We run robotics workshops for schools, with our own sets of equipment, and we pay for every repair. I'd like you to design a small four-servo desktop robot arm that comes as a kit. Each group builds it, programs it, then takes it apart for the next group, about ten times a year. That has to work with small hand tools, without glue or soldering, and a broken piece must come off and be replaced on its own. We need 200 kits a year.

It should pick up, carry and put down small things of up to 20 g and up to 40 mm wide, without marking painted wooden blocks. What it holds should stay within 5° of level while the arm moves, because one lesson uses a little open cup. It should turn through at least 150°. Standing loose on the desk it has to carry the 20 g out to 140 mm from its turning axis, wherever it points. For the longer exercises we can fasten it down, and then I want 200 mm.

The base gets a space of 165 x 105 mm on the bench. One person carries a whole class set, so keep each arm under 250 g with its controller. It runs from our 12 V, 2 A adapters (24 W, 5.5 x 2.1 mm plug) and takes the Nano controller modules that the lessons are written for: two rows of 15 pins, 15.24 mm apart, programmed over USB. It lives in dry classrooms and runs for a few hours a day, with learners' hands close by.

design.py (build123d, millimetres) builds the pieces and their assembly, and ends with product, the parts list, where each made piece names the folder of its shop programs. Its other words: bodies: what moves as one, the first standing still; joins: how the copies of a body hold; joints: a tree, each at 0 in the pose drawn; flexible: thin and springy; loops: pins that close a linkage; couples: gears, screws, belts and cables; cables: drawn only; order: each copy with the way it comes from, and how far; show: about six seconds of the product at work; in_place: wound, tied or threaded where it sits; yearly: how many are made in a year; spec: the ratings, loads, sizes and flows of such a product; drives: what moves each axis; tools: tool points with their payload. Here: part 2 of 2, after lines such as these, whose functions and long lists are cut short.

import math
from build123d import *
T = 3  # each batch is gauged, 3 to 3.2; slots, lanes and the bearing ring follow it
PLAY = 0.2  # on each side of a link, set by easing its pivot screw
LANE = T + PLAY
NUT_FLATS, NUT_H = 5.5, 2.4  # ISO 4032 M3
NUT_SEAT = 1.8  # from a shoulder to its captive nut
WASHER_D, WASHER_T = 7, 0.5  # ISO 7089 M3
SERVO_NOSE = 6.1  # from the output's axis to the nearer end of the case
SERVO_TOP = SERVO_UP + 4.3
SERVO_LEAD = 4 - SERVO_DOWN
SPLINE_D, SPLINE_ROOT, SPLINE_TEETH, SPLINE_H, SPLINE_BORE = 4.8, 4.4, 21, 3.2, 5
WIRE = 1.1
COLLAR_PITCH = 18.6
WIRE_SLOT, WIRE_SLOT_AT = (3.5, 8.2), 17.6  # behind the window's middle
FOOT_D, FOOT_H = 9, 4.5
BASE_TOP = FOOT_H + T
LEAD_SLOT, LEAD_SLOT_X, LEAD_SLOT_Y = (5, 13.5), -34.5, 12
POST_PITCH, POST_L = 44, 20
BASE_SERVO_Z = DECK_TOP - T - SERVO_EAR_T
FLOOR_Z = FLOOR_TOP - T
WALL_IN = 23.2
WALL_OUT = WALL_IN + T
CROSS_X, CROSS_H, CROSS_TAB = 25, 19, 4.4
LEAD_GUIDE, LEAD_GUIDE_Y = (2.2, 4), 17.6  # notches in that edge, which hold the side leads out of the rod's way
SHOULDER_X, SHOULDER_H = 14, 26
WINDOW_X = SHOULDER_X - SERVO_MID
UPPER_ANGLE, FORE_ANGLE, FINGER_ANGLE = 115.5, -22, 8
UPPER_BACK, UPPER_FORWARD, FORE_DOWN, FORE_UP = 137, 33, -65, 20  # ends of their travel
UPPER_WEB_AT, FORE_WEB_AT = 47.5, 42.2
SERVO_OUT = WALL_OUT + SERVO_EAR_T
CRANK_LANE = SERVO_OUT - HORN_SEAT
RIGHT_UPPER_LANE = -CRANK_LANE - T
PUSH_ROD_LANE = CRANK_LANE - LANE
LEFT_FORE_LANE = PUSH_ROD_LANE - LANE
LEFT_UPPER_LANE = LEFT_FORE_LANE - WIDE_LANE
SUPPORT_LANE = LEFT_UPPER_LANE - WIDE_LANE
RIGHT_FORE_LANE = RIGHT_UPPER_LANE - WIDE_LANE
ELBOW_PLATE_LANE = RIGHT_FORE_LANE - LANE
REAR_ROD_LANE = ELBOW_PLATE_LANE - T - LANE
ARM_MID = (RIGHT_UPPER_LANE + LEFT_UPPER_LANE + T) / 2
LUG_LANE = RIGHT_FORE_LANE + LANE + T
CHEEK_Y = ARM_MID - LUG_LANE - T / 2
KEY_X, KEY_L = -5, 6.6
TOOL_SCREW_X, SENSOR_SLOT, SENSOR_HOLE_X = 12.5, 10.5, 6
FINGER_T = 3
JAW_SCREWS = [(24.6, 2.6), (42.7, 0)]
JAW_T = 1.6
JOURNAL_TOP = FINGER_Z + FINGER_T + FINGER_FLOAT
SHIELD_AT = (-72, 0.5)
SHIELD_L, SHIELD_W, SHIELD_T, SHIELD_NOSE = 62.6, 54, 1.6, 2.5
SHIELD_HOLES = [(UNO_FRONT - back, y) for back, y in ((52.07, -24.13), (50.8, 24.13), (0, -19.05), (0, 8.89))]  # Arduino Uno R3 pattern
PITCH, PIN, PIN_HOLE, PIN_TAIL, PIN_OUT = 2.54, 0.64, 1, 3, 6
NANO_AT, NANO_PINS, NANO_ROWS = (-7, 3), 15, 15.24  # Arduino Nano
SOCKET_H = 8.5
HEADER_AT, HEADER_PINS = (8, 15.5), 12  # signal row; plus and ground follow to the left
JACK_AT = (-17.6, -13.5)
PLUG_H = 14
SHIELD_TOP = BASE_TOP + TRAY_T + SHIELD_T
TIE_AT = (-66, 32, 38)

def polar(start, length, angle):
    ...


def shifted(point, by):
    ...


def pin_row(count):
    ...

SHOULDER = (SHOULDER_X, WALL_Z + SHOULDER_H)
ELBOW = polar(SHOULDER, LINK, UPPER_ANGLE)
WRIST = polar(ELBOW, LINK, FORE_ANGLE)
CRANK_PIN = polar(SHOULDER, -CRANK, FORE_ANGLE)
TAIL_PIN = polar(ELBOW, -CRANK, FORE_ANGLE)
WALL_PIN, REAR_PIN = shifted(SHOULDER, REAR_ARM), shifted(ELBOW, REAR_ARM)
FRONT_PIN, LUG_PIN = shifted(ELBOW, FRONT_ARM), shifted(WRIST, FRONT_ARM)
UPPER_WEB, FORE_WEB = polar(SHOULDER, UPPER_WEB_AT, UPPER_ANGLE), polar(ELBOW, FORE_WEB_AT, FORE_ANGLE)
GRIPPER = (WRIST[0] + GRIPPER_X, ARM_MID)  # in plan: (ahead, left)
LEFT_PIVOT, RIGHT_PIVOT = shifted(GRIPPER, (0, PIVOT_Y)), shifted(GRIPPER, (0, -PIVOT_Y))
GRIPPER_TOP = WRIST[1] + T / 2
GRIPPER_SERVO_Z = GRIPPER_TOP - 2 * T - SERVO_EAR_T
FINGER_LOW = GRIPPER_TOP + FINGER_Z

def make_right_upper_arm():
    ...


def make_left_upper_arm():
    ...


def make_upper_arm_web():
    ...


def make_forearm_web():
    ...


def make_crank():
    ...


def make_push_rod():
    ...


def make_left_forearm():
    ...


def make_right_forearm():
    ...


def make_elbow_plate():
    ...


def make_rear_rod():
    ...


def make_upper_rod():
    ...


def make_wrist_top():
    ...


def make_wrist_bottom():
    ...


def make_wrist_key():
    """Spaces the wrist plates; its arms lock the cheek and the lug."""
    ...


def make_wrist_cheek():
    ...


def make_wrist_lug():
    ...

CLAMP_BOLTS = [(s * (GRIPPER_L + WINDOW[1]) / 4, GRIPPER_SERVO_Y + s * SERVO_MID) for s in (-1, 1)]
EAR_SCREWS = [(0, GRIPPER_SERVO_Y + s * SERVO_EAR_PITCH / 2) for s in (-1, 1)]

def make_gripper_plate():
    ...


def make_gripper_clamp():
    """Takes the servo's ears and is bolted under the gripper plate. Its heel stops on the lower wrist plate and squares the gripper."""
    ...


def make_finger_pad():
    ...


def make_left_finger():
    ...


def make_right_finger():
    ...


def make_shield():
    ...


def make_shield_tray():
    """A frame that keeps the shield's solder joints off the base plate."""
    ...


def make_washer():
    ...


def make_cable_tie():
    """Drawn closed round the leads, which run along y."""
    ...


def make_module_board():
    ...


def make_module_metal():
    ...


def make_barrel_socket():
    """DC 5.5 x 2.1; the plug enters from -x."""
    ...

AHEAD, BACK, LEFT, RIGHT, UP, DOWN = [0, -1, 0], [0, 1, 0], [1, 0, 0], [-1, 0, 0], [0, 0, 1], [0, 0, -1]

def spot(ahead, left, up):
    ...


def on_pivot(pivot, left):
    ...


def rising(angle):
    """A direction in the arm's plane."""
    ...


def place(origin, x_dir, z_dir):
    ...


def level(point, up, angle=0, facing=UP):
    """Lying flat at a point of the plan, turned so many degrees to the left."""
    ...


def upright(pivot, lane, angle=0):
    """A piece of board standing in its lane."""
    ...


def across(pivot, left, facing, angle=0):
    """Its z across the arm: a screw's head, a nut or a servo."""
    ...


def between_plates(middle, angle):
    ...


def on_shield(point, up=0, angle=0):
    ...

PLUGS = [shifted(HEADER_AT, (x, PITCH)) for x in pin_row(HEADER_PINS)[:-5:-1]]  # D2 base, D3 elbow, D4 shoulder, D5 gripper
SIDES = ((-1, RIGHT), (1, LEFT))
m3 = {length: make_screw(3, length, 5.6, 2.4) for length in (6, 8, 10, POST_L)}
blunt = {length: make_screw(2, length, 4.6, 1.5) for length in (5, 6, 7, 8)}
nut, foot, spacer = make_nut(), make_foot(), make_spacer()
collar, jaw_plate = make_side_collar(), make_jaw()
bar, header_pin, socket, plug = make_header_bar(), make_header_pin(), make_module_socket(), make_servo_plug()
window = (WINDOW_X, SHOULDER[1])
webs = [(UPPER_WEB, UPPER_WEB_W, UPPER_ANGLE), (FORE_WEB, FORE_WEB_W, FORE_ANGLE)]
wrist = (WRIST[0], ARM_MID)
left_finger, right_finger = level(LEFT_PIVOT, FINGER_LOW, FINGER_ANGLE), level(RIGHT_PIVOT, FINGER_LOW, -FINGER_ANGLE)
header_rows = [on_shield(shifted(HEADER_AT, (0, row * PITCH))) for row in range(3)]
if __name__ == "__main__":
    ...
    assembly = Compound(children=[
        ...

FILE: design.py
        *[across(shifted(window, (0, k * COLLAR_PITCH / 2)), s * (SERVO_OUT + T), out) * m3[10] for s, out in SIDES for k in (-1, 1)],  # Collar screw
        upright(SHOULDER, RIGHT_UPPER_LANE, UPPER_ANGLE) * make_right_upper_arm(),  # Right upper arm-1
        upright(SHOULDER, LEFT_UPPER_LANE, UPPER_ANGLE) * make_left_upper_arm(),  # Left upper arm-1
        between_plates(UPPER_WEB, UPPER_ANGLE) * make_upper_arm_web(),  # Upper arm web-1
        upright(SHOULDER, CRANK_LANE, FORE_ANGLE + 180) * make_crank(),  # Crank-1
        upright(CRANK_PIN, PUSH_ROD_LANE, UPPER_ANGLE) * make_push_rod(),  # Push rod-1
        upright(ELBOW, RIGHT_FORE_LANE, FORE_ANGLE) * make_right_forearm(),  # Right forearm-1
        upright(ELBOW, LEFT_FORE_LANE, FORE_ANGLE) * make_left_forearm(),  # Left forearm-1
        between_plates(FORE_WEB, FORE_ANGLE) * make_forearm_web(),  # Forearm web-1
        *[across(at, ARM_MID + s * (width / 2 + T), out) * m3[8] for at, width, angle in webs for s, out in SIDES],  # Web screw
        *[across(at, ARM_MID + s * (width / 2 - NUT_SEAT - NUT_H), out, angle + 90) * nut for at, width, angle in webs for s, out in SIDES],  # Web nut
        upright(ELBOW, ELBOW_PLATE_LANE) * make_elbow_plate(),  # Elbow plate-1
        upright(WALL_PIN, REAR_ROD_LANE, UPPER_ANGLE) * make_rear_rod(),  # Rear rod-1
        upright(FRONT_PIN, RIGHT_FORE_LANE, FORE_ANGLE) * make_upper_rod(),  # Upper rod-1
        upright(REAR_PIN, ELBOW_PLATE_LANE - T) * spacer,  # Spacer-1
        upright(LUG_PIN, LUG_LANE - T) * spacer,  # Spacer-2
        across(SHOULDER, SUPPORT_LANE - PLAY, RIGHT) * m3[8],  # Pivot screw-1
        across(CRANK_PIN, PUSH_ROD_LANE - PLAY, RIGHT) * m3[8],  # Pivot screw-2
        across(ELBOW, LEFT_FORE_LANE + LANE, LEFT) * m3[8],  # Pivot screw-3
        across(WALL_PIN, REAR_ROD_LANE - PLAY, RIGHT) * m3[8],  # Pivot screw-4
        across(TAIL_PIN, PUSH_ROD_LANE + LANE, LEFT) * m3[6],  # Short pivot screw-1
        across(FRONT_PIN, RIGHT_FORE_LANE + LANE, LEFT) * m3[6],  # Short pivot screw-2
        across(ELBOW, ELBOW_PLATE_LANE - PLAY, RIGHT) * m3[10],  # Long pivot screw-1
        across(REAR_PIN, REAR_ROD_LANE - PLAY, RIGHT) * m3[10],  # Long pivot screw-2
        across(WRIST, RIGHT_FORE_LANE - PLAY, RIGHT) * m3[10],  # Long pivot screw-3
        across(WRIST, LEFT_FORE_LANE + LANE, LEFT) * m3[10],  # Long pivot screw-4
        across(LUG_PIN, RIGHT_FORE_LANE - PLAY, RIGHT) * m3[10],  # Long pivot screw-5
        level(wrist, GRIPPER_TOP) * make_wrist_top(),  # Wrist top-1
        level(wrist, GRIPPER_TOP - 2 * T) * make_wrist_bottom(),  # Wrist bottom-1
        level(shifted(wrist, (KEY_X, 0)), GRIPPER_TOP - T) * make_wrist_key(),  # Wrist key-1
        upright(WRIST, LUG_LANE) * make_wrist_lug(),  # Wrist lug-1
        upright(WRIST, ARM_MID + CHEEK_Y - T / 2) * make_wrist_cheek(),  # Wrist cheek-1
        level(shifted(wrist, (KEY_X, 0)), GRIPPER_TOP + T) * m3[10],  # Wrist screw-1
        level(shifted(wrist, (TOOL_SCREW_X, 0)), GRIPPER_TOP + T) * m3[6],  # Tool screw-1
        level(GRIPPER, GRIPPER_TOP - T) * make_gripper_plate(),  # Gripper plate-1
        level(GRIPPER, GRIPPER_TOP - 2 * T) * make_gripper_clamp(),  # Gripper clamp-1
        *[level(shifted(GRIPPER, ear), GRIPPER_SERVO_Z, facing=DOWN) * blunt[5] for ear in EAR_SCREWS],  # Ear screw
        *[level(shifted(GRIPPER, bolt), GRIPPER_TOP - 2 * T, facing=DOWN) * blunt[8] for bolt in CLAMP_BOLTS],  # Clamp screw
        level(GRIPPER, GRIPPER_TOP) * make_finger_pad(),  # Finger pad-1
        left_finger * make_left_finger(),  # Left finger-1
        right_finger * make_right_finger(),  # Right finger-1
        level(RIGHT_PIVOT, GRIPPER_TOP + JOURNAL_TOP) * make_washer(),  # Finger washer-1
        level(RIGHT_PIVOT, GRIPPER_TOP + JOURNAL_TOP + WASHER_T) * m3[6],  # Finger screw-1
        *[left_finger * Pos(0, 0, z) * jaw_plate for z in (-JAW_T, FINGER_T)],  # Jaw
        *[right_finger * Pos(0, 0, z + JAW_T) * Rot(180, 0, 0) * jaw_plate for z in (-JAW_T, FINGER_T)],  # Jaw
        *[at * Pos(x, s * y, FINGER_T + JAW_T) * blunt[6] for at, s in ((left_finger, 1), (right_finger, -1)) for x, y in JAW_SCREWS],  # Jaw screw
        level(SHIELD_AT, BASE_TOP) * make_shield_tray(),  # Shield tray-1
        on_shield((0, 0), -SHIELD_T) * make_shield(),  # Shield-1
        *[on_shield(hole) * blunt[8] for hole in SHIELD_HOLES],  # Shield screw
        on_shield(JACK_AT) * make_barrel_socket(),  # Barrel socket-1
        header_rows[0] * bar,  # Signal header-1
        header_rows[1] * bar,  # Plus header-1
        header_rows[2] * bar,  # Ground header-1
        *[row * Pos(x, 0, 0) * header_pin for row in header_rows for x in pin_row(HEADER_PINS)],  # Header pin
        *[on_shield(shifted(NANO_AT, (0, s * NANO_ROWS / 2))) * socket for s in (-1, 1)],  # Module socket
        on_shield(NANO_AT, SOCKET_H) * make_module_board(),  # Controller module-1
        on_shield(NANO_AT, SOCKET_H) * make_module_metal(),  # Module metal-1
        *[on_shield(point, PITCH, 90) * plug for point in PLUGS],  # Servo plug
        place(spot(*TIE_AT), RIGHT, AHEAD) * make_cable_tie(),  # Cable tie-1
    ])


def copies(name, *numbers):
    return [f"{name}-{n}" for n in numbers]


def one(*names):
    return [f"{name}-1" for name in names]


def header_row(row):
    return copies("Header pin", *range(row * HEADER_PINS + 1, (row + 1) * HEADER_PINS + 1))


def made(name, material, finish, folder=None):
    return {name: {"folder": folder or name.lower().replace(" ", "_"), "material": material, "finish": finish}}


def self_threading(name, d, pitch, length, in_nut=0):
    """A screw that forms its own thread in board or plastic, which also keeps it from shaking loose; the first in_nut mm run in a nut."""
    spans = [(0, in_nut, pitch), (in_nut, length, -pitch)]
    return {"bought": name, "material": "zinc steel", "finish": "zinc steel",
            "threads": [{"male": True, "d": d, "pitch": lead, "from": [0, 0, -start], "to": [0, 0, -end]} for start, end, lead in spans if end > start]}


def pan_head(length, in_nut=0):
    return self_threading(f"pan head machine screw M3 x {length}, cross recess", 3, 0.5, length, in_nut)


def small_screw(length):
    return self_threading(f"blunt thread-forming screw 2 x {length}, wide head, cross recess", 2, 0.8, length)


def put(*names, way, travel=40):
    return {"put": [name for item in names for name in ([item] if isinstance(item, str) else item)], "from": way, "travel": travel}


def nut_and_screw(name, number, nut_way, screw_way):
    return [put(f"{name} nut-{number}", way=nut_way), put(f"{name} screw-{number}", way=screw_way)]


def hinge(name, on, moves, at, axis, **more):
    return {"name": name, "type": "hinge", "on": on, "moves": moves, "at": at, "axis": axis, **more}


def lead(plug, *way):
    """A servo's three wires side by side, through points (body, place, direction, across) and into its plug."""
    entry = (*shifted(SHIELD_AT, plug), SHIELD_TOP + PITCH + PLUG_H - 1)
    wires = []
    for k, colour in ((-1, "#f8a01c"), (0, "#e03c1c"), (1, "#70341c")):  # signal, plus, ground
        through = [[body, spot(*(Vector(at) + Vector(side).normalized() * k * WIRE)), spot(*heading)] for body, at, heading, side in way]
        through.append(["base", spot(*(Vector(entry) + Vector(0, k * PITCH, 0))), DOWN])
        wires.append({"d": WIRE, "finish": f"{colour} plastic", "through": through})
    return wires


SERVO = "micro servo SG90, 9 g, plastic gears, 4.8 V 0.7 A, 0.18 N m"
HEADER = "pin header 1x12, 2.54 mm pitch, straight"
NANO = "Nano controller module, ATmega328P, 5 V, USB"
WHITE = ["Base plate", "Deck", "Base collar", "Pivot support", "Front wall", "Right wall", "Right upper arm", "Right forearm", "Forearm web", "Elbow plate",
         "Rear rod", "Upper rod", "Spacer", "Wrist top", "Wrist bottom", "Wrist key", "Wrist lug", "Gripper plate"]
BLACK = ["Turret floor", "Rear wall", "Left wall", "Left upper arm", "Upper arm web", "Crank", "Push rod", "Left forearm", "Wrist cheek", "Gripper clamp"]
BLUE = "#1590f0 plastic"
X, Y, Z = (1, 0, 0), (0, 1, 0), (0, 0, 1)  # ahead, left, up along the leads
SERVO_Z, LEAD_X, LEAD_Y, SLOT_X = SHOULDER[1], SHOULDER_X + SERVO_NOSE - 0.5, SERVO_OUT - SERVO_LEAD, WINDOW_X - WIRE_SLOT_AT
GUIDE_Z = FLOOR_Z + CROSS_H - LEAD_GUIDE[1] / 2


def amid_arm(point):
    return point[0], ARM_MID, point[1]


def side_lead(s):
    """From the front of a side servo, round its case, through collar and wall, along the wall and out by the rear wall's notch."""
    return [("turret", (LEAD_X, s * LEAD_Y, SERVO_Z), X, Z),
            ("turret", (LEAD_X + 4.5, s * (LEAD_Y + 4), SERVO_Z - 0.5), (0, s, -0.15), Z),
            ("turret", (LEAD_X + 0.3, s * (LEAD_Y + 8), SERVO_Z - 1.5), (-1, 0, -0.2), Z),
            ("turret", (-1, s * (LEAD_Y + 5.5), SERVO_Z - 3.5), (-1, -0.15 * s, 0.1), Z),
            ("turret", (SLOT_X, s * (LEAD_Y - 2), SERVO_Z - 1.2), (0, -s, 0.25), Z),
            ("turret", (SLOT_X + 0.6, s * (SERVO_OUT + T), SERVO_Z), (0, -s, 0), Z),
            ("turret", (SLOT_X + 0.6, s * WALL_OUT, SERVO_Z - 0.5), (0, -s, -0.2), Z),
            ("turret", (SLOT_X - 4, s * (WALL_IN - 1.6), SERVO_Z - 3), (-1, -0.15 * s, -0.4), Z),
            ("turret", (T / 2 - CROSS_X, s * LEAD_GUIDE_Y, GUIDE_Z), (-1, -0.1 * s, 0), Z),
            ("turret", (-T / 2 - CROSS_X, s * LEAD_GUIDE_Y, GUIDE_Z), (-1, 0, 0), Z),
            ("turret", (-34, s * 11, GUIDE_Z - 1.5), (-0.6, -s, 0), Z)]


def slack_loop(plug, layer, size):
    """In one bundle from behind the turret through the tie, then down beside the shield and back over the plug."""
    x, y = shifted(SHIELD_AT, plug)
    aside = layer * (WIRE + 0.1)
    return [("turret", (-47, aside, GUIDE_Z + 1), (-1, 0, 0.25), Z),
            ("base", (-66 + aside, 10, 56), (-0.35, 1, 0), Z),
            ("base", (TIE_AT[0] + aside, *TIE_AT[1:]), (0, 0, -1), Y),
            ("base", (x - 4, y + 23 + size / 3, 17 - size / 2), (1, 0, 0), (0, 1, -1)),
            ("base", (x + 3, y + 16, 29), (-0.1, -0.2, 1), (-0.5, -1, 0)),
            ("base", (x + 0.5, y + 8.5, 38), (-0.15, -1, 0), (0, 0, -1))]


product = {
    "name": "Desktop servo arm",
    "yearly": 200,
    "pieces": {
        **{name: entry for board in WHITE for name, entry in made(board, "MDF", "white paint").items()},
        **{name: entry for board in BLACK for name, entry in made(board, "MDF", "black paint").items()},
        **made("Right collar", "MDF", "white paint", "side_collar"),
        **made("Left collar", "MDF", "black paint", "side_collar"),
        **made("Bearing ring", "PETG", "black plastic"),
        **made("Bearing plate", "PLA", "#1545b0 plastic"),
        **made("Finger pad", "PETG", "white plastic"),
        **made("Left finger", "PLA", "black plastic"),
        **made("Right finger", "PLA", "black plastic"),
        **made("Jaw", "TPU", BLUE),
        **made("Shield tray", "PLA", "#1545b0 plastic"),
        **made("Shield", "FR4", "#14388f plastic"),
        "Servo": {"bought": SERVO, "material": "ABS", "finish": "black plastic", "grams": 8.6},
        "Servo output": {"bought": SERVO, "material": "acetal (POM)", "finish": "white plastic", "grams": 0.4,
                         "threads": [{"male": False, "d": 2, "pitch": 0.4, "from": [0, 0, SERVO_TOP + SPLINE_H], "to": [0, 0, SERVO_TOP + SPLINE_H - SPLINE_BORE]}]},
        "Horn": {"bought": "servo horn, single arm, 21-tooth spline 4.8", "material": "acetal (POM)", "finish": "white plastic", "grams": 0.25},
        "Double horn": {"bought": "servo horn, double arm, 21-tooth spline 4.8", "material": "acetal (POM)", "finish": "white plastic", "grams": 0.35},
        "Foot": {"bought": "rubber foot 9 x 4.5 with M3 insert", "material": "rubber", "finish": "black rubber", "grams": 0.5,
                 "threads": [{"male": False, "d": 3, "pitch": 0.5, "from": [0, 0, 0], "to": [0, 0, 0.8 - FOOT_H]}]},
        "Foot screw": {"bought": "ISO7045 M3x6"},
        "Wall screw": {"bought": "ISO7045 M3x8"},
        "Web screw": {"bought": "ISO7045 M3x8"},
        "Centre screw": {"bought": "ISO7045 M2x5"},
        "Finger washer": {"bought": "ISO7089 M3"},
        **{name: {"bought": "ISO4032 M3"} for name in ("Post nut", "Wall nut", "Web nut")},
        "Post": pan_head(POST_L, in_nut=POST_L / 2),
        **{name: pan_head(6) for name in ("Short pivot screw", "Tool screw", "Finger screw")},
        "Pivot screw": pan_head(8),  # lengths that take the whole board where the tip is hidden
        **{name: pan_head(10) for name in ("Long pivot screw", "Collar screw", "Wrist screw")},
        **{name: small_screw(5) for name in ("Short horn screw", "Ear screw")},
        "Jaw screw": small_screw(6),
        **{name: small_screw(7) for name in ("Bearing screw", "Ring screw")},
        **{name: small_screw(8) for name in ("Clamp screw", "Shield screw")},
        "Horn screw": {"bought": "TAPPING 2.2x6.5"},
        "Barrel socket": {"bought": "DC barrel socket 5.5 x 2.1, for boards, 24 V 5 A", "material": "PBT-GF30", "finish": "black plastic", "grams": 1.7},
        **{f"{row} header": {"bought": HEADER, "material": "PBT-GF30", "finish": f"{colour} plastic", "grams": 0.24}
           for row, colour in (("Signal", "yellow"), ("Plus", "red"), ("Ground", "black"))},
        "Header pin": {"bought": HEADER, "material": "brass C260", "finish": "nickel", "grams": 0.04},
        "Module socket": {"bought": "socket strip for Nano modules, 15 ways at 2.54 mm", "material": "PBT-GF30", "finish": "black plastic", "grams": 0.65},
        "Controller module": {"bought": NANO, "material": "FR4", "finish": "#141c30 plastic", "grams": 5},
        "Module metal": {"bought": NANO, "material": "brass C260", "finish": "nickel", "grams": 1.5},
        "Servo plug": {"bought": "servo lead plug, 3 pins, 2.54 mm pitch, 3 A", "material": "PA6", "finish": "black plastic", "grams": 0.5},
        "Cable tie": {"bought": "cable tie 2.5 x 100, nylon, 80 N", "material": "pa66", "finish": "natural white nylon", "grams": 0.3, "flexible": True},
    },
    "bodies": {
        "base": one("Base plate"),
        "turret": one("Turret floor", "Bearing plate", "Bearing screw", "Double horn", "Servo output", "Centre screw", "Pivot support", "Right wall", "Left wall", "Right collar", "Left collar")
        + copies("Horn screw", 1, 2) + one("Front wall", "Rear wall") + copies("Wall screw", 1, 2, 3, 4) + copies("Wall nut", 1, 2, 3, 4)
        + copies("Servo", 2, 3) + copies("Collar screw", 3, 4, 5, 6) + ["Pivot screw-4"],
        "upper arm": one("Right upper arm", "Left upper arm", "Upper arm web", "Horn", "Long pivot screw") + ["Horn screw-4", "Servo output-2", "Centre screw-2"]
        + copies("Web screw", 1, 2) + copies("Web nut", 1, 2) + copies("Pivot screw", 1, 3),
        "crank": ["Crank-1", "Horn-2", "Servo output-3", "Centre screw-3", "Horn screw-3", "Pivot screw-2"],
        "push rod": one("Push rod"),
        "forearm": one("Right forearm", "Left forearm", "Forearm web") + copies("Web screw", 3, 4) + copies("Web nut", 3, 4) + ["Short pivot screw-1"],
        "elbow plate": ["Elbow plate-1", "Spacer-1", "Long pivot screw-2", "Short pivot screw-2"],
        "rear rod": one("Rear rod"),
        "upper rod": one("Upper rod"),
        "wrist": one("Wrist top", "Wrist bottom", "Wrist key", "Wrist lug", "Wrist cheek", "Wrist screw", "Tool screw", "Gripper plate", "Gripper clamp", "Finger pad", "Finger washer", "Finger screw")
        + ["Spacer-2", "Servo-4"] + copies("Long pivot screw", 3, 4, 5) + copies("Ear screw", 1, 2) + copies("Clamp screw", 1, 2),
        "left finger": ["Left finger-1", "Horn-3", "Servo output-4", "Centre screw-4", "Short horn screw-1"] + copies("Jaw", 1, 2) + copies("Jaw screw", 1, 2),
        "right finger": ["Right finger-1"] + copies("Jaw", 3, 4) + copies("Jaw screw", 3, 4),
    },
    "joins": [[part, "Shield-1", "solder"] for part in ["Barrel socket-1"] + header_row(0) + header_row(1) + header_row(2) + copies("Module socket", 1, 2)]
    # The module and the plugs are held by spring contacts and pull off by hand
    + [["Controller module-1", socket, "press"] for socket in copies("Module socket", 1, 2)]
    + [[f"Servo plug-{n}", header_row(row)[-n], "press"] for n in (1, 2, 3, 4) for row in range(3)],
    "joints": [
        hinge("base", "base", "turret", spot(0, 0, FLOOR_Z), UP, range=[-90, 90]),
        # Fully forward and down, the gripper's servo is 2 above the desk and the jaws 28
        hinge("shoulder", "turret", "upper arm", on_pivot(SHOULDER, ARM_MID), LEFT, range=[UPPER_ANGLE - UPPER_BACK, UPPER_ANGLE - UPPER_FORWARD]),
        # The controller keeps the angle between upper arm and forearm from 22 to 158 degrees, beyond which the links meet:
        # the elbow has its whole range with the upper arm from 42 to 93 degrees
        hinge("elbow", "turret", "crank", on_pivot(SHOULDER, CRANK_LANE), RIGHT, range=[FORE_DOWN - FORE_ANGLE, FORE_UP - FORE_ANGLE], after={"shoulder": 35}),
        hinge("elbow pivot", "upper arm", "forearm", on_pivot(ELBOW, ARM_MID), RIGHT),
        hinge("crank pin", "crank", "push rod", on_pivot(CRANK_PIN, CRANK_LANE), RIGHT),
        hinge("plate pivot", "upper arm", "elbow plate", on_pivot(ELBOW, ELBOW_PLATE_LANE), RIGHT),
        hinge("wall pin", "turret", "rear rod", on_pivot(WALL_PIN, -WALL_OUT), RIGHT),
        hinge("front pin", "elbow plate", "upper rod", on_pivot(FRONT_PIN, RIGHT_FORE_LANE), RIGHT),
        hinge("wrist", "forearm", "wrist", on_pivot(WRIST, ARM_MID), RIGHT),
        # The jaws touch at -12.1 and open to 78 apart; the last 3 degrees take up the gears' play and squeeze the soft jaws on thin work
        hinge("gripper", "wrist", "left finger", spot(*LEFT_PIVOT, FINGER_LOW), UP, range=[-15, 48]),
        hinge("right finger", "wrist", "right finger", spot(*RIGHT_PIVOT, FINGER_LOW), UP),
    ],
    "loops": [
        {"between": ["push rod", "forearm"], "at": on_pivot(TAIL_PIN, PUSH_ROD_LANE), "axis": RIGHT},
        {"between": ["rear rod", "elbow plate"], "at": on_pivot(REAR_PIN, -WALL_OUT), "axis": RIGHT},
        {"between": ["upper rod", "wrist"], "at": on_pivot(LUG_PIN, RIGHT_UPPER_LANE), "axis": RIGHT},
    ],
    "couples": [{"follows": "right finger", "drive": "gripper", "ratio": -1, "between": ["Right finger-1", "Left finger-1"]}],
    "drives": [{"joint": joint, "by": [f"Servo-{n}", f"Servo output-{n}"], "rated": 0.09, "peak": 0.18, "speed": 500, "brake": False}
               for n, joint in enumerate(("base", "shoulder", "elbow", "gripper"), 1)],
    # Standing free it carries this load to 160 from the base axis all round, and to 200 toward the front feet;
    # for more reach, or for fast swings, it is strapped or screwed down through the slots in the base plate
    "tools": [{"on": "Gripper plate-1", "at": spot(GRIPPER[0] + JAW_SCREWS[1][0], ARM_MID, FINGER_LOW), "payload_kg": 0.02}],
    # Input rail: 12 V 2 A from a wall adapter at the barrel socket (7 to 12 V will do), through a resettable fuse and a transistor that blocks a reversed plug.
    # Servo rail: 5 V 3 A, from a step-down converter on the shield to the header's plus row, with a 470 uF capacitor.
    # Logic rail: 5 V 0.1 A, from the module's own regulator on the input rail, or from USB, which a diode keeps off the other rails.
    # Pulling the plug stops the drives; there is no stop button or brake.
    # Each servo holds its own driver and potentiometer, and draws 0.7 A stalled through its lead (brown ground, red plus, orange signal):
    # base Servo-1 on D2, elbow Servo-3 on D3, shoulder Servo-2 on D4, gripper Servo-4 on D5.
    "cables": [
        *lead(PLUGS[0],
              ("base", (0.5 - SERVO_NOSE, 0, BASE_SERVO_Z + SERVO_LEAD), (-1, 0, 0), Y),
              ("base", (-16, 1.5, 2.8), (-1, 0.3, -0.2), Y),
              ("base", (-29.5, 9.5, 1.8), (-1, 0.5, 0), Y),
              ("base", (LEAD_SLOT_X, LEAD_SLOT_Y, BASE_TOP - 0.5), Z, Y),
              ("base", (-38, 16, 22), (-0.3, 0.2, 1), Y),
              ("base", (-45.5, 18.5, 35), (-1, 0, 0), Y)),
        *lead(PLUGS[1], *side_lead(1), *slack_loop(PLUGS[1], 1, 0)),
        *lead(PLUGS[2], *side_lead(-1), *slack_loop(PLUGS[2], -1, 3)),
        *lead(PLUGS[3],
              ("wrist", (LEFT_PIVOT[0], LEFT_PIVOT[1] + SERVO_NOSE - 0.5, GRIPPER_SERVO_Z + SERVO_LEAD), Y, X),
              ("wrist", (LEFT_PIVOT[0] - 6, 22, 88), (-0.45, 0.1, 1), X),
              ("forearm", (58, 17, 111), (-1, -0.45, 0.35), Z),
              ("forearm", (26, 1, 118), (-1, -0.45, 0.15), (0, 1, -0.5)),
              ("forearm", amid_arm(polar(ELBOW, FORE_WEB_AT - 9, FORE_ANGLE)), (-0.5, 0, -1), Y),  # through the web's window
              ("upper arm", amid_arm(polar(SHOULDER, UPPER_WEB_AT + 14, UPPER_ANGLE)), (-1, 0, -0.3), Y),  # through the web's V
              ("upper arm", (-16, ARM_MID, 88), (0.1, 0, -1), Y),
              ("turret", (-29, ARM_MID / 2, SERVO_Z + 3), (-1, 0.1, -0.8), (0, 1, 1)),
              *slack_loop(PLUGS[3], 0, 8)),
    ],
    "order": [
        {"put": ["Base plate-1"]},
        put(copies("Foot", 1, 2, 3, 4), way=DOWN), put(copies("Foot screw", 1, 2, 3, 4), way=UP),
        {"group": "deck", "steps": [
            {"put": ["Deck-1"]}, put("Bearing ring-1", way=UP), put(copies("Ring screw", 1, 2), way=DOWN),
            put("Servo-1", "Servo output-1", way=DOWN), put("Base collar-1", way=DOWN), put(copies("Collar screw", 1, 2), way=DOWN)]},
        # The posts are turned into the deck with their nuts loose, and the nuts run down last
        put(copies("Post", 1, 2, 3, 4), way=DOWN), put(copies("Post nut", 1, 2, 3, 4), way=UP), put("@deck", way=UP),
        {"group": "floor", "steps": [
            {"put": ["Turret floor-1"]}, put("Bearing plate-1", way=DOWN), put("Bearing screw-1", way=UP),
            put("Double horn-1", way=UP), put(copies("Horn screw", 1, 2), way=UP)]},
        put("@floor", way=UP), put("Centre screw-1", way=UP),
        {"group": "support", "steps": [{"put": ["Pivot support-1"]}, put("Left upper arm-1", way=LEFT), put("Pivot screw-1", way=RIGHT)]},
        put("@support", way=UP),
        put("Front wall-1", way=AHEAD), put("Rear wall-1", way=BACK),

        # The left side goes on first and makes the box rigid; each nut goes into its pocket just before its screw
        {"group": "left side", "steps": [
            {"put": ["Left wall-1"]}, put("Servo-3", "Servo output-3", way=LEFT), put("Left collar-1", way=LEFT), put(copies("Collar screw", 5, 6), way=LEFT),
            put("Crank-1", way=RIGHT), put("Horn-2", way=RIGHT), put("Horn screw-3", "Centre screw-3", way=RIGHT),
            put("Push rod-1", way=RIGHT), put("Pivot screw-2", way=RIGHT)]},
        put("@left side", way=LEFT), *nut_and_screw("Wall", 3, AHEAD, LEFT), *nut_and_screw("Wall", 4, BACK, LEFT),
        put("Upper arm web-1", way=RIGHT), *nut_and_screw("Web", 2, rising(UPPER_ANGLE - 90), LEFT),
        {"group": "right side", "steps": [
            {"put": ["Right wall-1"]}, put("Servo-2", "Servo output-2", way=RIGHT), put("Right collar-1", way=RIGHT), put(copies("Collar screw", 3, 4), way=RIGHT),
            put("Right upper arm-1", way=LEFT), put("Horn-1", way=LEFT), put("Horn screw-4", "Centre screw-2", way=LEFT)]},
        put("@right side", way=RIGHT), *nut_and_screw("Wall", 1, AHEAD, RIGHT), *nut_and_screw("Wall", 2, BACK, RIGHT),
        *nut_and_screw("Web", 1, rising(UPPER_ANGLE - 90), RIGHT),
        {"group": "forearm", "steps": [
            {"put": ["Forearm web-1"]}, put("Right forearm-1", way=RIGHT), *nut_and_screw("Web", 3, rising(FORE_ANGLE + 90), RIGHT),
            put("Left forearm-1", way=LEFT), *nut_and_screw("Web", 4, rising(FORE_ANGLE + 90), LEFT)]},
        put("@forearm", way=UP), put("Pivot screw-3", "Short pivot screw-1", way=LEFT),
        {"group": "wrist", "steps": [
            {"put": ["Wrist top-1"]}, put("Wrist lug-1", "Wrist cheek-1", way=UP), put("Wrist key-1", way=BACK), put("Wrist bottom-1", way=DOWN), put("Wrist screw-1", way=UP)]},
        put("@wrist", way=AHEAD), put("Long pivot screw-3", way=RIGHT), put("Long pivot screw-4", way=LEFT),
        # Each levelling rod comes with its spacer threaded on its screw, which is then driven on into the lug or the elbow plate
        {"group": "elbow plate", "steps": [
            {"put": ["Upper rod-1"]}, put("Long pivot screw-5", way=RIGHT), put("Spacer-2", way=LEFT), put("Elbow plate-1", way=RIGHT), put("Short pivot screw-2", way=LEFT)]},
        put("@elbow plate", way=RIGHT), put("Long pivot screw-1", way=RIGHT),
        {"group": "rear rod", "steps": [{"put": ["Rear rod-1"]}, put("Long pivot screw-2", way=RIGHT), put("Spacer-1", way=LEFT)]},
        put("@rear rod", way=RIGHT), put("Pivot screw-4", way=RIGHT),
        {"group": "gripper", "steps": [
            {"put": ["Gripper clamp-1"]}, put("Servo-4", "Servo output-4", way=DOWN), put(copies("Ear screw", 1, 2), way=DOWN),
            put("Gripper plate-1", way=UP), put("Finger pad-1", way=UP), put(copies("Clamp screw", 1, 2), way=DOWN),
            put("Left finger-1", way=UP), put("Horn-3", way=UP), put("Short horn screw-1", "Centre screw-4", way=UP),
            put("Right finger-1", way=UP), put("Finger washer-1", way=UP), put("Finger screw-1", way=UP),
            put(copies("Jaw", 1, 3), way=DOWN), put(copies("Jaw", 2, 4), way=UP), put(copies("Jaw screw", 1, 2, 3, 4), way=UP)]},
        put("@gripper", way=AHEAD), put("Tool screw-1", way=UP),
        {"group": "shield", "steps": [
            {"put": ["Shield-1"]}, put("Barrel socket-1", copies("Module socket", 1, 2), way=UP),
            *[put(f"{name} header-1", header_row(row), way=UP) for row, name in enumerate(("Signal", "Plus", "Ground"))]]},
        put("Shield tray-1", way=UP, travel=20), put("@shield", way=UP, travel=20), put(copies("Shield screw", 1, 2, 3, 4), way=UP, travel=25),
        put("Controller module-1", "Module metal-1", way=UP, travel=20),
        *[put(plug, way=UP, travel=20) for plug in copies("Servo plug", 1, 2, 3, 4)],
        {"put": ["Cable tie-1"], "in_place": "tied"},
    ],
    "show": [
        {"move": {"base": -42, "shoulder": 35, "elbow": -10, "gripper": 30}, "seconds": 1},
        {"move": {"shoulder": 80, "elbow": -43}, "seconds": 1},
        {"move": {"gripper": -4}, "seconds": 0.5},
        {"move": {"shoulder": 5, "elbow": 15}, "seconds": 1.1},
        {"move": {"base": 42}, "seconds": 0.9},
        {"move": {"shoulder": 80, "elbow": -43}, "seconds": 1.1},
        {"move": {"gripper": 30}, "seconds": 0.4},
        {"move": {"shoulder": 35, "elbow": -10}, "seconds": 0.6},
        {"move": {"base": 0, "shoulder": 0, "elbow": 0, "gripper": 0}, "seconds": 0.8},
    ],
    "spec": {"grams": 220, "volts": 12, "watts": 24},
}
